Hello,

We repair and weld heavy flanged frames, and we sell tools to other shops that do the same. We need a hand-held locking C-clamp of the plier type, with swivelling pads. A welder should be able to hold the work with one hand and shut the clamp with the other. It must then hold by itself until it is deliberately released.

The work is 70 to 120 mm thick, and its faces can be up to 5° out of parallel. The clamp must reach at least 50 mm in from the edge at any thickness. The pads land on strips 35 mm wide between ribs and must not dent them. We need at least 1.8 kN between the pads for no more than 350 N of squeeze, and release with a push of 100 N or less. In batch work the setting must not drift from one piece to the next.

It will live among weld spatter, grinding dust and damp gloves. Locked at any setting, it has to lie in our tool drawers, which are 330 mm long inside. People carry several at once, so please keep each under 800 g.

We expect to sell 20,000 a year and want a works cost below €9 each. A press shop will make it. They will pay for dies, but their presses work straight up and down. Closing a hollow section needs special side tooling, which has to earn its cost. Assembly is bench work, with no hand fitting.

Regards,
Purchasing, workshop tools

**Design reasoning**

**Holding force with no hand on it**

I design for 2 kN at the pads, which leaves a margin over the 1.8 kN asked. The clamp has to store that force, and the only springs stiff enough are the jaws themselves. I estimate that they give about 1.9 mm between them at 2 kN. That rules out a ratchet: a tooth step worth 1 mm at the pads could lose half the force. A toggle that snaps past dead centre loses almost nothing, so I take a toggle.

The moving jaw turns on pivot A in the fixed handle. The moving handle is pinned to the jaw at B, 33 mm from A. A link runs from C on the moving handle to a seat T in the fixed handle. Squeezing straightens B-C-T and turns the jaw inward. Locked, C stands 0.7 mm past the line from B to T, and the link rests on a stop. The work then only presses it harder onto that stop.

The thinnest work loads the linkage most. There the pad force acts 99 mm from A and the link's line passes 23.5 mm from it, so the link carries 2000 × 99 / 23.5 = 8.4 kN. Adding the pad force as a vector gives 9.6 kN on pivot A. The link's 8.4 kN also sets the overtravel. At 0.7 mm the release has to overcome about 5.7 N·m at C before friction; at 2 mm it would be nearly three times that.

**Covering 70 to 120 mm**

A spindle through one jaw tip, as on an ordinary G-clamp, would need 50 mm of travel and would stick out beside the work. I put the screw in the end of the fixed handle instead, where it moves T. There 28.5 mm of travel shifts the locked gap from 62 to 135 mm. The screw is M10 × 1.5, with a ball tip in a cup in the link. A thin nut run against the handle holds the setting for batch work.

The jaw swings 47° over that range, so the pads have to make up the angle. At 120 mm the moving pad must tilt 19° toward the throat. I let each pad tilt 28° toward the throat and 19° the other way. The corners of the jaw tip stop it against the back of the shoe.

The jaws are C-shaped, to pass round the flange. Forgings would put metal where it is wanted, but they are outside a press shop's trade and would strain a €9 clamp. Flat blanks from C45 strip do the job. The moving jaw is 6 mm thick and about 20 mm wide. At 75 mm below the pad it sees 2000 × 75 / 400 = 375 MPa, and the hollow inner edge raises that to around 500. Mild steel would bend, so the jaws are hardened to 42 HRC, where the yield is about 1100 MPa. The fixed jaw is 6.3 mm thick. Its rivets can then draw the handle's cheeks tight on it and still leave the moving jaw free.

**One handle that is also a nut**

The link meets the screw at about 30°. The screw takes 7.3 kN along its axis, and 4.2 kN pushes sideways. A plain channel with a welded-in nut would put the whole 7.3 kN through that joint and add a piece. I make the fixed handle one pressing in 2 mm 16MnCr5. It is a channel at the head, and its back swells to a 17 mm slotted tube. The end is swaged to a 14.6 mm neck, welded along its seam and tapped over 12 mm. The tube's bore backs up the rounded heel of the link and so takes the side thrust. This is what the side tooling buys; whether it earns its cost has to be worked out against the welded-in nut.

The link is 6 mm C45, blanked, with its seat, heel and stop face milled. A 3 × 10 mm slotted spring pin through its tail is wider than the 6.5 mm slot, so the link can't fall out.

The moving handle is a curved C45 channel, also 2 mm, with a full round back for the hand. The release lever nests inside it, a 1.5 mm channel whose two edges form the link's stop. Its tip stands 19 mm beyond the handle, where a glove can find it. Pushed toward the fixed handle, it levers C back over centre by some 2.5 mm. An extension spring then opens the jaw and keeps the link on the ball.

**Joints and pads**

The three main pivots are stepped rivets, 6.85 mm at the journal and 5.85 mm at the tail. They are rolled over against a shoulder, so setting can't pinch the joint. Pivot A shears its thinner end at 4800 / 26.9 = 178 MPa. Rivets cost less than shoulder screws and need no fitting.

Each pad is a 26 × 30 mm shoe with two pressed ears, projection welded and then copper plated to shed spatter. The shoe presses at 2000 / 738 = 2.7 MPa, too little to dent steel. The ears stand 7 mm apart, so one pad fits both jaws and still swings after welding and plating.

Work that tapers along its edge needs the pads to rock sideways too, by 5° between them, as the clamp itself is free to lean. In 6 mm holes the 5.85 mm pad rivets would allow only 2.8°, so the jaws' pad holes are blanked at 6.3 mm. That gives the rivets room for 8°, and the ears stop the pads at about 7°. On such work a rivet bears on one edge of its hole and will be marked there.

The handles are nickel plated and the jaws phosphated. The screw, link and lever are blackened. The lock nut and tail pin are bought.

**Putting it together**

All hardening and plating comes first. The fixed jaw is riveted into its handle, then the moving jaw goes in at A. The spring is hooked while the channel is still open. The moving handle, with its lever and link already riveted in, is joined at B. The tail pin is driven through a hole in the underside of the tube. The screw follows with its nut, and the pads come last.

**Against the brief**

- Thickness 70 to 120 mm: met, 62 to 135 mm.
- Reach 50 mm: met, 57 mm at the widest setting and 63 mm at the narrowest.
- Faces 5° out of parallel: met by calculation. Where they taper in from the edge, the moving pad has 7° left at 120 mm, with its rivet pressed back in the hole. Where they taper along the edge, the pads rock about 7° between them.
- 35 mm strips, no dents: met, 30 mm wide and 2.7 MPa.
- 1.8 kN: not yet shown on strength at 2 kN; the force itself is to be tested on a gauge block. The soft jaw rivets see 8600 / 56.5 = 152 MPa in shear. They must yield above 152 / 0.58 = 262 MPa, which soft C10C may not, so their temper has to be set. The fixed handle's open edges see an estimated 600 MPa and depend on a properly quenched core, which yields at about 635 MPa. That is too close for an estimate: the stress has to be worked out in full, and the cheeks deepened if it stands.
- Squeeze 350 N: to be tested. For 2 kN, oiled, I estimate 350 N on 72 mm work and 250 N at the widest setting. Dry pivots or thinner work, 70 mm included, need more. The dry squeeze for 1.8 kN has to be worked out, and the handle given more leverage if it passes 350 N.
- Release 100 N: missed with dry pivots, to be tested with oiled ones. Oiled, I estimate 98 N on 70 mm work at 2 kN, which leaves almost nothing in hand; dry pivots miss it, at about 143 N. The pivots must be kept oiled, but grinding dust will dry them, so the release lever needs 1.7 times its leverage: 143 / 1.7 = 84 N. What that costs in drawer length and in swing has to be worked out; the lift over centre must stay, as dry pivots need it to open.
- Setting doesn't drift: met, by the lock nut.
- Drawer 330 mm: met, about 295 mm at worst, with the screw fully out and the fixed pad swung outward.
- Mass 800 g: met, 725 g.
- Spatter, dust and damp gloves: not shown. The pads are coppered, but the screw's blackened thread lies open to spatter and needs a cover or a better coating.
- Cost €9: not costed. The blanked jaws and rivets serve it; pieces, dies and assembly must be priced at 20,000 a year, and the one-piece handle against one with a welded-in nut.

Two more weak spots remain. At the widest setting, opening the handles adds only 21 mm to the gap, so the clamp is slow to pass a deep lip there; the buyer must be asked how deep the lips are. The closing and swaging of the fixed handle is also unproven, so the neck's bore must be gauged on the first pressings before any are tapped.

Still open, and not yet in the model that follows:

- more leverage on the release lever
- the strength of the jaw rivets and of the fixed handle's edges
- the squeeze with dry pivots, and more leverage on the moving handle if it needs it
- the screw's protection from spatter
- whether the fixed handle's side tooling earns its cost

These must be settled before the model goes to the press shop.

design.py (build123d, millimetres) builds the pieces and their assembly, and ends with product, the parts list, where each made piece names the folder of its shop programs. Its other words: bodies: what moves as one, the first standing still; joins: how the copies of a body hold; joints: a tree, each at 0 in the pose drawn; after: joints that move first; holds_by: the pair that keeps a setting, or hand, or load; flexible: thin and springy; stops: copies that meet at the end of a range; loops: pins that close a linkage; springs: their two ends; order: each copy with the way it comes from, and how far; show: about six seconds of the product at work; stands: false if it is held, hung or bolted down; yearly: how many are made in a year; spec: the ratings, loads, sizes and flows of such a product.

FILE: design.py
"""Locking C-clamp pliers with swivel pads. Jaws, handles, link and lever are drawn about the jaw pivot A, with z = 0 as their middle plane."""
from itertools import pairwise
from math import acos, atan2, cos, dist, radians, sin, sqrt, tan

from build123d import *


# The linkage, locked
A, B, C, R = (0, 0), (-32.5, 4.5), (-14.2, -24.8), (-11, -55)  # pivots of jaw, moving handle, link and release lever
AXIS_X = 18  # the screw's axis
T = (AXIS_X, -80)  # the screw's ball tip; C stands 0.7 past the line from B to T
JAW_RIVETS = [(20.5, 13), (18, -13)]
MOVING_TIP, FIXED_TIP = (-26.5, 96.5), (69.5, 99)  # pivots of the pads
EYE = (-14, -6.4)  # the spring's hole in the moving jaw

# Thicknesses and holes. The flat pieces are cold-rolled strip, within 0.08 of their thickness.
SHEET, LEVER_SHEET = 2, 1.5
JAW_T = LINK_T = 6
FIXED_JAW_T = JAW_T + 0.3  # the cheeks are riveted tight on it, and still leave the moving jaw free
CHANNEL = FIXED_JAW_T + 0.2
HALF = CHANNEL / 2 + SHEET
PIVOT_D, TENON_D = 7, 6  # the shouldered pivot rivets: in the lower cheek and the joint, and in the upper cheek
JAW_RIVET_D, PAD_PIVOT_D, LEVER_PIVOT_D, PLAY = 6, 6, 4, 0.15
PAD_HOLE_D = 6.3  # in the jaws: wide of the pad rivets, so that the pads can also rock sideways

# Jaws. An outline runs anticlockwise round arcs (x, y, radius); a negative radius is hollow.
TIP = [(2.5, -8, 3), (5, 7, 2), (-2, 12, -6)]  # from a pad's pivot; its two corners end the pad's tilt
ROOT = [(16.8, -13, 8.2), (39.8, -7.8, -14)]  # of the fixed jaw, between the cheeks
EYE_D, EYE_WEB, EYE_FLAT_D, EYE_SLOPE = 4, 2.5, 10, 45
MOVING_JAW = [(*A, 9.5), (-36.5, -36, 60), (-25, 43.5, -17), (-30, 76, -9.5),
              *[(MOVING_TIP[0] + x, MOVING_TIP[1] + y, r) for x, y, r in TIP],
              (-33, 76, 24), (-33.5, 38.5, 28), (-51, 4.5, -10), (*B, 7.5), (*EYE, 4.6), (-5, -15, -6)]
FIXED_JAW = [*ROOT, (74.5, 49, 27.5), (75, 79, 23.5),
             *[(FIXED_TIP[0] - x, FIXED_TIP[1] + y, r) for x, y, r in reversed(TIP)],
             (70.5, 78, -9.5), (66.3, 54.5, -16), (11.5, 17.5, 5), (*A, -10)]

# Fixed handle: one pressing. Its back swells to a tube while its edges stay a channel's width apart, and the tube is swaged to a neck.
HEAD_Y, FLARE, SWAGE, END_Y = 26, (-51, -66), (-116, -123), -135
TUBE_D, NECK_D, BLEND_R = 17, 14.6, 3
BACK_X, BACK_CURVE = 32.8, (HEAD_Y, FLARE[1])  # the back at the head, and where it curves in to the tube
WINDOW_Y, WINDOW_RUN_OUT = -2, 12  # the fixed jaw leaves the channel above this; below, the opening runs out in the back
CHEEK = [(29.5, 21.6, 2), (28.5, -22.5, 46), (*A, 10), (-132, -80, -140), (10, -79.5, 2), (8.5, -83.5, -1.8), (13.4, -88, 4), (10.3, END_Y, 0), (40, END_Y, 0)]
TAB_Y, TAB_L, TAB_W, TAB_ANGLE = -47, 8.5, 3, 40  # the spring's tab, lanced from the back
LANCE_Y, LANCE_L, LANCE_W = TAB_Y + 2, TAB_L + 2, TAB_W + 0.2  # the opening that it leaves
PIN_HOLE_D = 4  # in the underside; the tail pin is driven in through it

# Moving handle and release lever: channels whose round backs nest on one curve, trimmed to an outline
GRIP_CENTRE, GRIP_R = (-216.7, -97), 200
GRIP_FRONT_Y = -8.5  # the back is cut away to here, and clears the jaw when wide open
GRIP_FORM = [(20, -160, 10), (20, 30, 10), (-45, 30, 10), (*GRIP_CENTRE, -GRIP_R), (-15, -160, 10)]
GRIP = [(*B, 7.2), (-38.5, -3.8, -2.5), (-45, -8.5, 0), (-30, -131, 0), (-21, -118, 12), (-406, -65, 400), (-27, -28, 20)]
LEVER_W = CHANNEL - 0.3
NOSE = [(-7.5, -30, 7.8), (*R, 7.8)]  # the lever's back lifts here, and meets the handle's at the end of its swing
LEVER_FORM = [(20, -170, 10), (20, -32, 10), *NOSE, (*GRIP_CENTRE, -GRIP_R - SHEET), (-15, -170, 10)]
LEVER = [(*R, 5.5), (-13, -46, 2), (-30, -46, 0), (-30, -150, 0), (-20.5, -141, 8), (-172.8, -85, 170), (0.7, -84, -3.5), (-3.7, -78, 3)]

# Toggle link
SEAT_R, SEAT_SWING = 2.5, 24  # a cup for the screw's ball tip, open so many degrees for the link's swing
BALL_R = SEAT_R - 0.06
HEEL_R, HEEL_RELIEF = TUBE_D / 2 - SHEET - 0.1, 4  # the heel fits the tube's bore, and takes the side thrust off the screw
TAIL_PIN = (18.5, -73.5)  # longer than the channel is wide, it can leave the tube neither sideways nor forward
TOE = (-18.5, -17, 3)  # meets the moving handle's back when open
HUMP = [(-5.5, -56.5, -3), (-1.3, -61.2, 3), (0, -68.3, 3), (2.2, -82, -10)]
LAND, LAND_ANGLE = (-3, -66.2), 11.7  # a milled flat on the hump; it lies on both edges of the release lever when locked
TAIL = [(14.4, -80.2, 2), (22.8, -78.8, 2), (*TAIL_PIN, 4)]
LINK = [(*C, 5.5), TOE, (*C, 6.3), *HUMP, *TAIL]

# Screw, lock nut and neck: M10 x 1.5, 6g/6H; the neck is tapped 6G, to leave room for its nickel
THREAD_D, PITCH = 10, 1.5
BLANK_D = THREAD_D - 0.65 * PITCH
KNOB_Y, KNOB_D, KNOB_L, KNOB_EDGE, KNURL_TEETH, KNURL_DEPTH = -147, 17, 6.5, 0.8, 40, 0.4
DOG_L, THREAD_START, RUN_OUT = 3.5, 6.5, 3.5
UNDER_KNOB = T[1] - KNOB_Y
NUT_AF, NUT_T = 16, 5

# Pads
SHOE_L, SHOE_T, SHOE_R, SHOE_X = 26, 3, 7, 9
SHOE_W, FOOT_Z = 30, 13.5  # across the jaws
EAR_T, EAR_R, EAR_L, BEND_R = 2.5, 7, 20, 2
EAR_GAP = FIXED_JAW_T + 0.7  # between a pad's ears; welded and plated, they still swing free on the thicker jaw
EAR_Z, BEND_X = EAR_GAP / 2 + EAR_T, SHOE_X - EAR_T - BEND_R
FIXED_PAD_TILT = 20

# Rivets
END_PLAY, HOLLOW_DEPTH = 0.1, 0.6  # they leave the joints free, and are solid where they are sheared
PIVOT_RIVET = (PIVOT_D - PLAY, TENON_D - PLAY, HALF, 9.5, 1.6, 4.2)  # shank, tail, half the grip, head, head's height, hollow
PAD_RIVET = (PAD_PIVOT_D - PLAY, PAD_PIVOT_D - PLAY, EAR_Z + END_PLAY / 2, 8.7, 1.6, 4.2)
LEVER_RIVET = (LEVER_PIVOT_D - PLAY, LEVER_PIVOT_D - PLAY, HALF + END_PLAY / 2, 5.2, 0.9, 2.4)
SINK_D, PROUD = 7.5, 0.3  # the jaw rivets' countersunk heads

# Extension spring
SPRING_D, WIRE_D, COILS, FREE, LOOP_L = 6, 0.9, 35, 44, 6
HOOK, ANCHOR = (-13.4, -7.2), (23.9, -53.7)  # in the eye; behind the tab
SPRING_L = dist(HOOK, ANCHOR)  # it stands off the link, so as to clear it at every setting

# Bought: slotted spring pin ISO 8752
SPRING_PIN_D, SPRING_PIN_L, SPRING_PIN_WALL, SPRING_PIN_CHAMFER, SPRING_PIN_SLOT = 3, 10, 0.6, 0.6, 0.36  # as fitted; free, it is 0.3 to 0.5 larger than its hole

MID = SHOE_W / 2  # the middle plane above the bench
BELOW = (Align.CENTER, Align.CENTER, Align.MAX)


def outline(arcs):
    """The face inside the arcs and the tangents between them."""
    runs = []
    for (x0, y0, r0), (x1, y1, r1) in pairwise([*arcs, arcs[0]]):
        out = atan2(y1 - y0, x1 - x0) - acos((r0 - r1) / dist((x0, y0), (x1, y1)))
        runs.append(Edge.make_line((x0 + r0 * cos(out), y0 + r0 * sin(out)), (x1 + r1 * cos(out), y1 + r1 * sin(out))))
    bends = [Edge.make_tangent_arc(a @ 1, a % 1, b @ 0) for (a, b), arc in zip(pairwise([runs[-1], *runs]), arcs) if arc[2]]
    return Face(Wire(runs + bends))


def ease(y, zone, start, end):
    """A size that blends smoothly from start to end over the zone."""
    k = min(max((y - zone[0]) / (zone[1] - zone[0]), 0), 1)
    return start + (end - start) * k * k * (3 - 2 * k)


def back_x(y):
    return ease(y, BACK_CURVE, BACK_X, AXIS_X + TUBE_D / 2)


def tube_r(y):
    return ease(y, FLARE, HALF + 0.02, TUBE_D / 2)


def handle_section(y, inset):
    """A keyhole: the round back, blended into flat cheeks, which run on past their outline."""
    x, r, half, blend = back_x(y) - tube_r(y), tube_r(y) - inset, HALF - inset, BLEND_R + inset
    centre = Vector(-sqrt((r + blend) ** 2 - (half + blend) ** 2), half + blend)
    flat, touch = Vector(x + centre.X, half), Vector(x, 0) + centre.normalized() * r
    other = lambda point: (point.X, -point.Y)
    with BuildSketch(Plane.XZ.offset(-y)) as section:
        with BuildLine():
            Polyline(other(flat), (-15, -half), (-15, half), flat)
            RadiusArc(flat, touch, -blend)
            ThreePointArc(touch, (x + r, 0), other(touch))
            RadiusArc(other(touch), other(flat), -blend)
        make_face()
    return section.sketch.face()


def neck_form(start_d, end_d):
    with BuildPart() as neck:
        with BuildSketch(Pos(AXIS_X, 0)):
            with BuildLine():
                Polyline((end_d / 2, SWAGE[1]), (end_d / 2, END_Y), (0, END_Y), (0, SWAGE[0]), (start_d / 2, SWAGE[0]))
                Spline((start_d / 2, SWAGE[0]), (end_d / 2, SWAGE[1]), tangents=((0, -1), (0, -1)))
            make_face()
        revolve(axis=Axis((AXIS_X, 0, 0), (0, 1, 0)))
    return neck.part


def handle_form(inset):
    """Channel and tube as a closed solid, inset under the skin."""
    lofts = [Solid.make_loft([handle_section(a + (b - a) * k / 4, inset).outer_wire() for k in range(5)]) for a, b in pairwise((HEAD_Y, *FLARE))]
    return Solid.extrude(handle_section(FLARE[1], inset), (0, SWAGE[0] - FLARE[1], 0)).fuse(*lofts, glue=True)


def handle_shell():
    with BuildPart() as shell:
        add(handle_form(0) - handle_form(SHEET))
        add(neck_form(TUBE_D, NECK_D) - neck_form(TUBE_D - 2 * SHEET, THREAD_D))
        with BuildSketch(Plane.YZ.offset(AXIS_X)):  # the link's slot closes in the swage; the seam beyond it is welded
            with Locations((SWAGE[0], 0)):
                Ellipse(SWAGE[0] - SWAGE[1] - 1, CHANNEL / 2 - 0.02)
        extrude(amount=-TUBE_D, mode=Mode.SUBTRACT)
    return shell.part


def spring_tab():
    root = Vector(back_x(TAB_Y) - SHEET / 2 - 0.1, TAB_Y)
    with BuildPart() as tab:
        with BuildSketch():
            with BuildLine():
                FilletPolyline(root + (0, 3), root, root + Vector(0, -TAB_L).rotate(Axis.Z, -TAB_ANGLE), radius=2.5 * SHEET)
            trace(line_width=SHEET)
        extrude(amount=TAB_W / 2, both=True)
    return tab.part


def trough(arcs, width, inset=0):
    """A solid with a full round edge, inset under its skin."""
    with BuildPart() as form:
        extrude(outline([(x, y, r - inset) for x, y, r in arcs]), amount=width / 2 - inset, both=True)
        fillet(form.edges().filter_by(Plane.XY), width / 2 - inset - 0.05)
    return form.part


def make_fixed_handle(shell=None, cheek=CHEEK):
    with BuildPart() as handle:
        add(shell or handle_shell())
        extrude(outline(cheek), amount=TUBE_D, both=True, mode=Mode.INTERSECT)
        with BuildSketch(Plane.YZ.offset(AXIS_X)):  # openings in the back, for the fixed jaw and behind the tab
            with Locations((WINDOW_Y, 0)):
                Rectangle(HEAD_Y - WINDOW_Y, CHANNEL, align=(Align.MIN, Align.CENTER))
                Ellipse(WINDOW_RUN_OUT, CHANNEL / 2 - 0.02)
            with Locations((LANCE_Y, 0)):
                Rectangle(LANCE_L, LANCE_W, align=(Align.MAX, Align.CENTER))
        extrude(amount=TUBE_D, mode=Mode.SUBTRACT)
        add(spring_tab())
        with Locations(A):
            Hole(TENON_D / 2)
            Cylinder(PIVOT_D / 2, TUBE_D, align=BELOW, mode=Mode.SUBTRACT)
        with Locations(TAIL_PIN):
            Cylinder(PIN_HOLE_D / 2, TUBE_D, align=BELOW, mode=Mode.SUBTRACT)
        with Locations(*JAW_RIVETS):
            Hole(JAW_RIVET_D / 2)
            with Locations(Pos(0, 0, HALF), Rot(180, 0, 0) * Pos(0, 0, HALF)):  # countersinks
                Cone(SINK_D / 2 - 1, SINK_D / 2 + 1, 2, mode=Mode.SUBTRACT)
    return handle.part


def make_moving_handle():
    with BuildPart() as handle:
        add(trough(GRIP_FORM, 2 * HALF))
        add(trough(GRIP_FORM, 2 * HALF, SHEET), mode=Mode.SUBTRACT)
        extrude(outline(GRIP), amount=CHANNEL, both=True, mode=Mode.INTERSECT)
        with Locations((B[0], GRIP_FRONT_Y)):  # the back is cut away where the cheeks straddle the jaw
            Box(30, 30, CHANNEL, align=(Align.CENTER, Align.MIN, Align.CENTER), mode=Mode.SUBTRACT)
        with Locations(B, C):
            Hole(TENON_D / 2)
            Cylinder(PIVOT_D / 2, CHANNEL, align=BELOW, mode=Mode.SUBTRACT)
        with Locations(R):
            Hole(LEVER_PIVOT_D / 2)
    return handle.part


def make_release_lever():
    with BuildPart() as lever:
        add(trough(LEVER_FORM, LEVER_W))
        add(trough(LEVER_FORM, LEVER_W, LEVER_SHEET), mode=Mode.SUBTRACT)
        extrude(outline(LEVER), amount=LEVER_W, both=True, mode=Mode.INTERSECT)
        with Locations(R):
            Hole(LEVER_PIVOT_D / 2)
    return lever.part


def make_fixed_jaw():
    with BuildPart() as jaw:
        extrude(outline(FIXED_JAW), amount=FIXED_JAW_T / 2, both=True)
        with Locations(*JAW_RIVETS):
            Hole(JAW_RIVET_D / 2)
        with Locations(FIXED_TIP):
            Hole(PAD_HOLE_D / 2)
    return jaw.part


def make_moving_jaw():
    sink = (JAW_T - EYE_WEB) / 2
    rim = EYE_FLAT_D / 2 + sink * tan(radians(EYE_SLOPE))
    with BuildPart() as jaw:
        extrude(outline(MOVING_JAW), amount=JAW_T / 2, both=True)
        with Locations(A, B):
            Hole(PIVOT_D / 2)
        with Locations(MOVING_TIP):
            Hole(PAD_HOLE_D / 2)
        with Locations(EYE):  # thinned from both sides for the spring's hook
            Hole(EYE_D / 2)
            with Locations(Pos(0, 0, EYE_WEB / 2), Rot(180, 0, 0) * Pos(0, 0, EYE_WEB / 2)):
                Cone(EYE_FLAT_D / 2, rim, sink, align=(Align.CENTER, Align.CENTER, Align.MIN), mode=Mode.SUBTRACT)
    return jaw.part


def make_toggle_link():
    with BuildPart() as link:
        extrude(outline(LINK), amount=LINK_T / 2, both=True)
        with Locations(C):
            Hole(PIVOT_D / 2)
        with Locations(TAIL_PIN):
            Hole(SPRING_PIN_D / 2)
        with Locations(T):
            Sphere(SEAT_R, mode=Mode.SUBTRACT)
            for swing in (HEEL_RELIEF, -SEAT_SWING):
                Cylinder(SEAT_R, LINK_T, rotation=(90, swing, 0), align=(Align.CENTER, Align.CENTER, Align.MIN), mode=Mode.SUBTRACT)
        with BuildSketch(Pos(T) * Rot(90, HEEL_RELIEF, 0)):  # the heel
            Rectangle(TUBE_D, TUBE_D, align=(Align.MIN, Align.CENTER))
            Circle(HEEL_R, mode=Mode.SUBTRACT)
        extrude(amount=TUBE_D, both=True, mode=Mode.SUBTRACT)
        with Locations(Pos(LAND) * Rot(0, 0, LAND_ANGLE)):
            Box(2, 14, LINK_T, align=(Align.MAX, Align.CENTER, Align.CENTER), mode=Mode.SUBTRACT)
    return link.part


def make_adjusting_screw():
    """Along z from the centre of the ball tip."""
    thread_end = UNDER_KNOB - RUN_OUT
    with BuildPart() as screw:
        with BuildSketch(Plane.XZ) as profile:
            with BuildLine():
                RadiusArc((0, -BALL_R), (BALL_R, 0), -BALL_R)
                Polyline((BALL_R, 0), (BALL_R, DOG_L), (BLANK_D / 2, THREAD_START), (THREAD_D / 2, THREAD_START), (THREAD_D / 2, thread_end),
                         (BLANK_D / 2, thread_end), (BLANK_D / 2, UNDER_KNOB), (KNOB_D / 2, UNDER_KNOB),
                         (KNOB_D / 2, UNDER_KNOB + KNOB_L), (0, UNDER_KNOB + KNOB_L), (0, -BALL_R))
            make_face()
            chamfer(profile.vertices().group_by(Axis.X)[-1], KNOB_EDGE)
        revolve(axis=Axis.Z)
        with BuildSketch(Plane.XY.offset(UNDER_KNOB)):  # straight knurl
            with PolarLocations(KNOB_D / 2, KNURL_TEETH):
                RegularPolygon(KNURL_DEPTH, 4)
        extrude(amount=KNOB_L, mode=Mode.SUBTRACT)
    return screw.part


def make_lock_nut():
    with BuildPart() as nut:
        Cylinder(0.58 * NUT_AF, NUT_T, align=(Align.CENTER, Align.CENTER, Align.MIN))
        chamfer(nut.edges().filter_by(GeomType.CIRCLE), 0.06 * NUT_AF)
        with BuildSketch():
            RegularPolygon(NUT_AF / 2, 6, major_radius=False)
        extrude(amount=NUT_T, mode=Mode.INTERSECT)
        Hole(THREAD_D / 2)
    return nut.part


def make_pad_shoe():
    """About the pad's pivot, facing +x."""
    with BuildPart() as shoe:
        with BuildSketch(Plane.YZ.offset(SHOE_X)):
            RectangleRounded(SHOE_L, SHOE_W, SHOE_R)
        extrude(amount=SHOE_T)
    return shoe.part


def make_pad_ear():
    """An angle whose foot turns outward along the shoe's back."""
    x, z, half = SHOE_X - EAR_T / 2, EAR_Z - EAR_T / 2, EAR_L / 2
    side = [(0, 0, EAR_R), (BEND_X, -half, 0), (SHOE_X + 1, -half, 0), (SHOE_X + 1, half, 0), (BEND_X, half, 0)]
    with BuildPart() as ear:
        with BuildSketch(Plane.XZ):
            with BuildLine():
                FilletPolyline((-EAR_R - 1, z), (x, z), (x, FOOT_Z), radius=BEND_R + EAR_T / 2)
            trace(line_width=EAR_T)
        extrude(amount=EAR_L, both=True)
        extrude(outline(side), amount=SHOE_W, both=True, mode=Mode.INTERSECT)
        Hole(PAD_PIVOT_D / 2)
    return ear.part


def shoulder(shank, tail):
    """A stepped rivet is rolled over against this, under the upper cheek, and so can't pinch its joint."""
    return [(shank / 2, CHANNEL / 2), (tail / 2, CHANNEL / 2)] if tail < shank else []


def hollow_rivet(shank, tail, grip, head, high, hollow):
    """Semi-tubular, as set, with the rolled end up."""
    rim, floor = -grip - high / 3, grip - HOLLOW_DEPTH
    with BuildPart() as rivet:
        with BuildSketch(Plane.XZ):
            with BuildLine():
                Polyline((hollow / 2, grip), (hollow / 2, floor), (0, floor - hollow / 8), (0, -grip - high))
                TangentArc((0, -grip - high), (head / 2, rim), tangent=(1, 0))
                Polyline((head / 2, rim), (head / 2, -grip), (shank / 2, -grip), *shoulder(shank, tail), (tail / 2, grip), (head / 2, grip))
                SagittaArc((hollow / 2, grip), (head / 2, grip), (head - hollow) / 5)
            make_face()
        revolve(axis=Axis.Z)
    return rivet.part


def make_pad_rivet():
    return hollow_rivet(*PAD_RIVET)


def make_pivot_rivet():
    return hollow_rivet(*PIVOT_RIVET)


def make_lever_rivet():
    return hollow_rivet(*LEVER_RIVET)


def make_jaw_rivet():
    """Solid, as set: it fills its holes and both countersinks."""
    r, cone = JAW_RIVET_D / 2, HALF - (SINK_D - JAW_RIVET_D) / 2
    with BuildPart() as rivet:
        with BuildSketch(Plane.XZ):
            Polygon((0, 0), (r, 0), (r, cone), (SINK_D / 2, HALF), (SINK_D / 2, HALF + PROUD), (0, HALF + PROUD), align=None)
        revolve(axis=Axis.Z)
        mirror(about=Plane.XY)
    return rivet.part


def make_spring():
    """The coils as a plain tube, with a loop at each end."""
    with BuildPart() as spring:
        with BuildSketch(Plane.XY.offset(LOOP_L)):
            Circle(SPRING_D / 2)
            Circle(SPRING_D / 2 - WIRE_D, mode=Mode.SUBTRACT)
        extrude(amount=SPRING_L - 2 * LOOP_L)
        with Locations((0, 0, SPRING_D / 2), (0, 0, SPRING_L - SPRING_D / 2)):
            Torus((SPRING_D - WIRE_D) / 2, WIRE_D / 2, rotation=(90, 0, 0))
        with Locations((0, 0, LOOP_L), (0, 0, SPRING_L - LOOP_L)):  # the last turns cross over to the loops
            Box(WIRE_D / 2, SPRING_D - WIRE_D, WIRE_D)
    return spring.part


def make_tail_pin():
    with BuildPart() as pin:
        with Locations((0, 0, -SPRING_PIN_L / 2)):
            Cylinder(SPRING_PIN_D / 2, SPRING_PIN_L)
            chamfer(pin.edges().filter_by(GeomType.CIRCLE), SPRING_PIN_CHAMFER, 0.5 * SPRING_PIN_WALL)
            Cylinder(SPRING_PIN_D / 2 - SPRING_PIN_WALL, SPRING_PIN_L, mode=Mode.SUBTRACT)
        with Locations((0, -SPRING_PIN_D / 2, -SPRING_PIN_L / 2)):
            Box(SPRING_PIN_SLOT, SPRING_PIN_D, SPRING_PIN_L, mode=Mode.SUBTRACT)
    return pin.part


def at(point, z=0):
    return (*point, MID + z)


if __name__ == "__main__":
    flat, rearward, over = Pos(at(A)), Rot(90, 0, 0), Rot(180, 0, 0)
    pads = [Pos(at(MOVING_TIP)), Pos(at(FIXED_TIP)) * Rot(0, 0, 180 + FIXED_PAD_TILT)]
    ear, shoe = make_pad_ear(), make_pad_shoe()
    rivet, pad_rivet, jaw_rivet = make_pivot_rivet(), make_pad_rivet(), make_jaw_rivet()
    assembly = Compound(children=[
        flat * make_fixed_handle(),  # Fixed handle-1
        flat * make_fixed_jaw(),  # Fixed jaw-1
        flat * make_moving_jaw(),  # Moving jaw-1
        flat * make_moving_handle(),  # Moving handle-1
        flat * make_toggle_link(),  # Toggle link-1
        flat * make_release_lever(),  # Release lever-1
        Pos(at(TAIL_PIN, SPRING_PIN_L / 2)) * make_tail_pin(),  # Tail pin-1
        Pos(at(T)) * rearward * make_adjusting_screw(),  # Adjusting screw-1
        Pos(at((AXIS_X, END_Y))) * rearward * Rot(0, 0, 30) * make_lock_nut(),  # Lock nut-1
        Plane(at(HOOK), x_dir=(0, 0, 1), z_dir=Vector(ANCHOR) - Vector(HOOK)).location * make_spring(),  # Spring-1
        *[pad * shoe for pad in pads],  # Pad shoe
        *[pad * side * ear for pad in pads for side in (Rot(), over)],  # Pad ear
        *[Pos(at(point)) * rivet for point in (A, B, C)],  # Pivot rivet
        Pos(at(MOVING_TIP)) * pad_rivet,  # Pad rivet-1
        Pos(at(FIXED_TIP)) * over * pad_rivet,  # Pad rivet-2
        Pos(at(R)) * make_lever_rivet(),  # Lever rivet-1
        *[Pos(at(point)) * jaw_rivet for point in JAW_RIVETS],  # Jaw rivet
    ])

UP, DOWN, FRONT, REAR, LEFT, RIGHT = (0, 0, 1), (0, 0, -1), (0, 1, 0), (0, -1, 0), (-1, 0, 0), (1, 0, 0)

OPEN, RELEASED, PAD_TILT = 55, 21.5, (-28.4, 19)  # degrees to the stops
LIFT = 8.5  # the toggle's angle at the end of the lever's swing: C is then 2.5 short of dead centre
FIXED_PAD_RANGE = [-tilt - FIXED_PAD_TILT for tilt in reversed(PAD_TILT)]
TURNS_IN, TURNS_OUT = 2, 17  # of the screw: the pads lock from 62 to 135 apart, and open to 156
CLAMP_N, HAND_N = 2000, 410  # a hard squeeze; oiled, the clamping force takes 380 at the narrowest setting and 250 at the widest


def made(name, material, finish, **more):
    return {name: {"folder": name.lower().replace(" ", "_"), "material": material, "finish": finish, **more}}


def thread(male, start, end):
    return [{"male": male, "d": THREAD_D, "pitch": PITCH, "from": start, "to": end}]

def hinge(name, on, moves, point, **more):
    return {"name": name, "type": "hinge", "on": on, "moves": moves, "at": at(point), "axis": UP, **more}


def put(way, travel, *copies):
    return {"put": list(copies), "from": way, "travel": travel}


def pad_group(name, n):
    return {"group": name, "steps": [{"put": [f"Pad shoe-{n}"]}, put(UP, 20, f"Pad ear-{2 * n - 1}"), put(DOWN, 20, f"Pad ear-{2 * n}")]}


product = {
    "name": "Locking C-clamp pliers with swivel pads",
    "yearly": 20000,
    "pieces": {
        **made("Fixed handle", "case-hardening steel 16MnCr5", "nickel", threads=thread(False, (AXIS_X, END_Y, 0), (AXIS_X, SWAGE[1], 0))),
        **made("Moving handle", "steel C45", "nickel"),
        **made("Fixed jaw", "steel C45", "dark grey phosphated steel"),
        **made("Moving jaw", "steel C45", "dark grey phosphated steel"),
        **made("Toggle link", "steel C45", "blackened steel"),
        **made("Release lever", "steel DC01", "blackened steel"),
        **made("Adjusting screw", "alloy steel 42CrMo4", "blackened steel", threads=thread(True, (0, 0, THREAD_START), (0, 0, UNDER_KNOB - RUN_OUT))),
        **made("Pad shoe", "structural steel S355", "copper"),
        **made("Pad ear", "structural steel S355", "copper"),
        **made("Pivot rivet", "case-hardening steel 16MnCr5", "zinc steel", set=True),
        **made("Pad rivet", "cold-heading steel C10C", "zinc steel", set=True),
        **made("Lever rivet", "cold-heading steel C10C", "zinc steel", set=True),
        **made("Jaw rivet", "cold-heading steel C10C", "zinc steel", set=True),
        **made("Spring", "spring steel", "blackened steel"),
        "Lock nut": {"bought": "ISO4035 M10", "finish": "blackened steel"},
        "Tail pin": {"bought": "slotted spring pin ISO 8752 3 x 10, heavy duty, 6.32 kN", "material": "spring steel",
                     "finish": "oiled spring steel", "grams": 0.326, "flexible": True},
    },
    "bodies": {
        "frame": ["Fixed handle-1", "Fixed jaw-1", "Jaw rivet-1", "Jaw rivet-2", "Pivot rivet-1"],
        "jaw": ["Moving jaw-1"],
        "handle": ["Moving handle-1", "Pivot rivet-2", "Pivot rivet-3", "Lever rivet-1"],
        "link": ["Toggle link-1", "Tail pin-1"],
        "lever": ["Release lever-1"],
        "screw": ["Adjusting screw-1"],
        "nut": ["Lock nut-1"],
        "moving pad": ["Pad shoe-1", "Pad ear-1", "Pad ear-2", "Pad rivet-1"],
        "fixed pad": ["Pad shoe-2", "Pad ear-3", "Pad ear-4", "Pad rivet-2"],
    },
    "joins": [
        ["Tail pin-1", "Toggle link-1", "press"],
        *[[f"Pad ear-{n}", f"Pad shoe-{(n + 1) // 2}", "weld"] for n in (1, 2, 3, 4)],  # projection welds, two under each foot
        # The pad and lever rivets are rolled over with end play, and are free to turn
        *[[rivet, "Fixed handle-1", "stake"] for rivet in ("Jaw rivet-1", "Jaw rivet-2", "Pivot rivet-1")],
        *[[rivet, "Moving handle-1", "stake"] for rivet in ("Pivot rivet-2", "Pivot rivet-3", "Lever rivet-1")],
        ["Pad rivet-1", "Pad ear-1", "stake"],
        ["Pad rivet-2", "Pad ear-4", "stake"],
    ],
    "joints": [
        hinge("jaw", "frame", "jaw", A),
        hinge("handle", "jaw", "handle", B),
        hinge("toggle", "handle", "link", C, range=[0, OPEN]),
        # The lever's own swing bears on the land and opens the locked toggle by LIFT; here the toggle moves first
        hinge("release", "handle", "lever", R, range=[0, RELEASED], after={"toggle": LIFT}, holds_by="hand"),
        # Further out the link's tail rests on the neck, and the screw runs on alone until it comes out
        {"name": "adjust", "type": "screw", "on": "frame", "moves": "screw", "at": at(T), "axis": REAR, "pitch": PITCH,
         "range": [-360 * TURNS_IN, 360 * TURNS_OUT], "after": {"toggle": 0, "lock": 360 * TURNS_IN}, "holds_by": ["Lock nut-1", "Fixed handle-1"]},
        {"name": "lock", "type": "screw", "on": "screw", "moves": "nut", "at": at(T), "axis": REAR, "pitch": PITCH,
         "range": [-360 * TURNS_OUT, 360 * TURNS_IN], "after": {"toggle": 0, "adjust": 360 * TURNS_OUT}},
        hinge("moving pad", "jaw", "moving pad", MOVING_TIP, range=PAD_TILT, holds_by="load"),
        hinge("fixed pad", "frame", "fixed pad", FIXED_TIP, range=FIXED_PAD_RANGE, holds_by="load"),
    ],
    # The seat is an open cup: the spring and the work keep it on the ball
    "loops": [{"between": ["link", "screw"], "type": "ball", "at": at(T), "axis": (C[0] - T[0], C[1] - T[1], 0)}],
    "stops": [
        {"joint": "toggle", "at": 0, "between": ["Toggle link-1", "Release lever-1"]},
        {"joint": "toggle", "at": OPEN, "between": ["Toggle link-1", "Moving handle-1"]},
        *[{"joint": "release", "at": end, "between": ["Release lever-1", "Moving handle-1"]} for end in (0, RELEASED)],
        *[{"joint": "moving pad", "at": end, "between": ["Pad shoe-1", "Moving jaw-1"]} for end in PAD_TILT],
        *[{"joint": "fixed pad", "at": end, "between": ["Pad shoe-2", "Fixed jaw-1"]} for end in FIXED_PAD_RANGE],
    ],
    "springs": [{"copy": "Spring-1", "from": ["jaw", at(HOOK)], "to": ["frame", at(ANCHOR)]}],
    "order": [
        {"put": ["Fixed handle-1"]},
        put(FRONT, 60, "Fixed jaw-1"),
        put(DOWN, 25, "Jaw rivet-1", "Jaw rivet-2"),
        put(LEFT, 30, "Moving jaw-1"),
        put(DOWN, 25, "Pivot rivet-1"),
        put(LEFT, 50, "Spring-1"),
        {"group": "toggle", "steps": [
            {"put": ["Moving handle-1"]},
            put(RIGHT, 30, "Release lever-1"),
            put(DOWN, 25, "Lever rivet-1"),
            put(RIGHT, 30, "Toggle link-1"),
            put(DOWN, 25, "Pivot rivet-3")]},
        put(LEFT, 50, "@toggle"),
        put(DOWN, 25, "Pivot rivet-2"),
        put(DOWN, 20, "Tail pin-1"),
        {"group": "screw", "steps": [{"put": ["Adjusting screw-1"]}, put(FRONT, 65, "Lock nut-1")]},
        put(REAR, 65, "@screw"),
        pad_group("moving pad", 1),
        put(RIGHT, 25, "@moving pad"),
        put(DOWN, 25, "Pad rivet-1"),
        pad_group("fixed pad", 2),
        put(LEFT, 25, "@fixed pad"),
        put(UP, 25, "Pad rivet-2"),
    ],
    "show": [
        {"move": {"release": RELEASED, "toggle": LIFT}, "seconds": 0.7},
        {"move": {"release": 0, "toggle": OPEN}, "seconds": 0.9},
        {"move": {"adjust": 360 * 8, "toggle": OPEN}, "seconds": 1.2},
        {"move": {"toggle": 0, "moving pad": -15, "fixed pad": -13}, "seconds": 1},
        {"move": {"toggle": 30}, "seconds": 0.6},
        {"move": {"adjust": 0, "toggle": 30}, "seconds": 1},
        {"move": {"toggle": 0, "moving pad": 2, "fixed pad": -18}, "seconds": 0.8},
    ],
    "stands": False,
    "spec": {
        "size": [165, 265, 30],
        "grams": 725,
        "loads": [{"on": "Pad shoe-1", "newtons": CLAMP_N, "way": LEFT}, {"on": "Pad shoe-2", "newtons": CLAMP_N, "way": RIGHT},
                  {"joint": "toggle", "newtons": HAND_N}, {"joint": "release", "newtons": 100}],
        "work": [{"drive": "toggle", "by": "hand", "out": "jaw", "travel": 19}],  # the clamping force builds up only in the toggle's last 22 degrees
    },
}
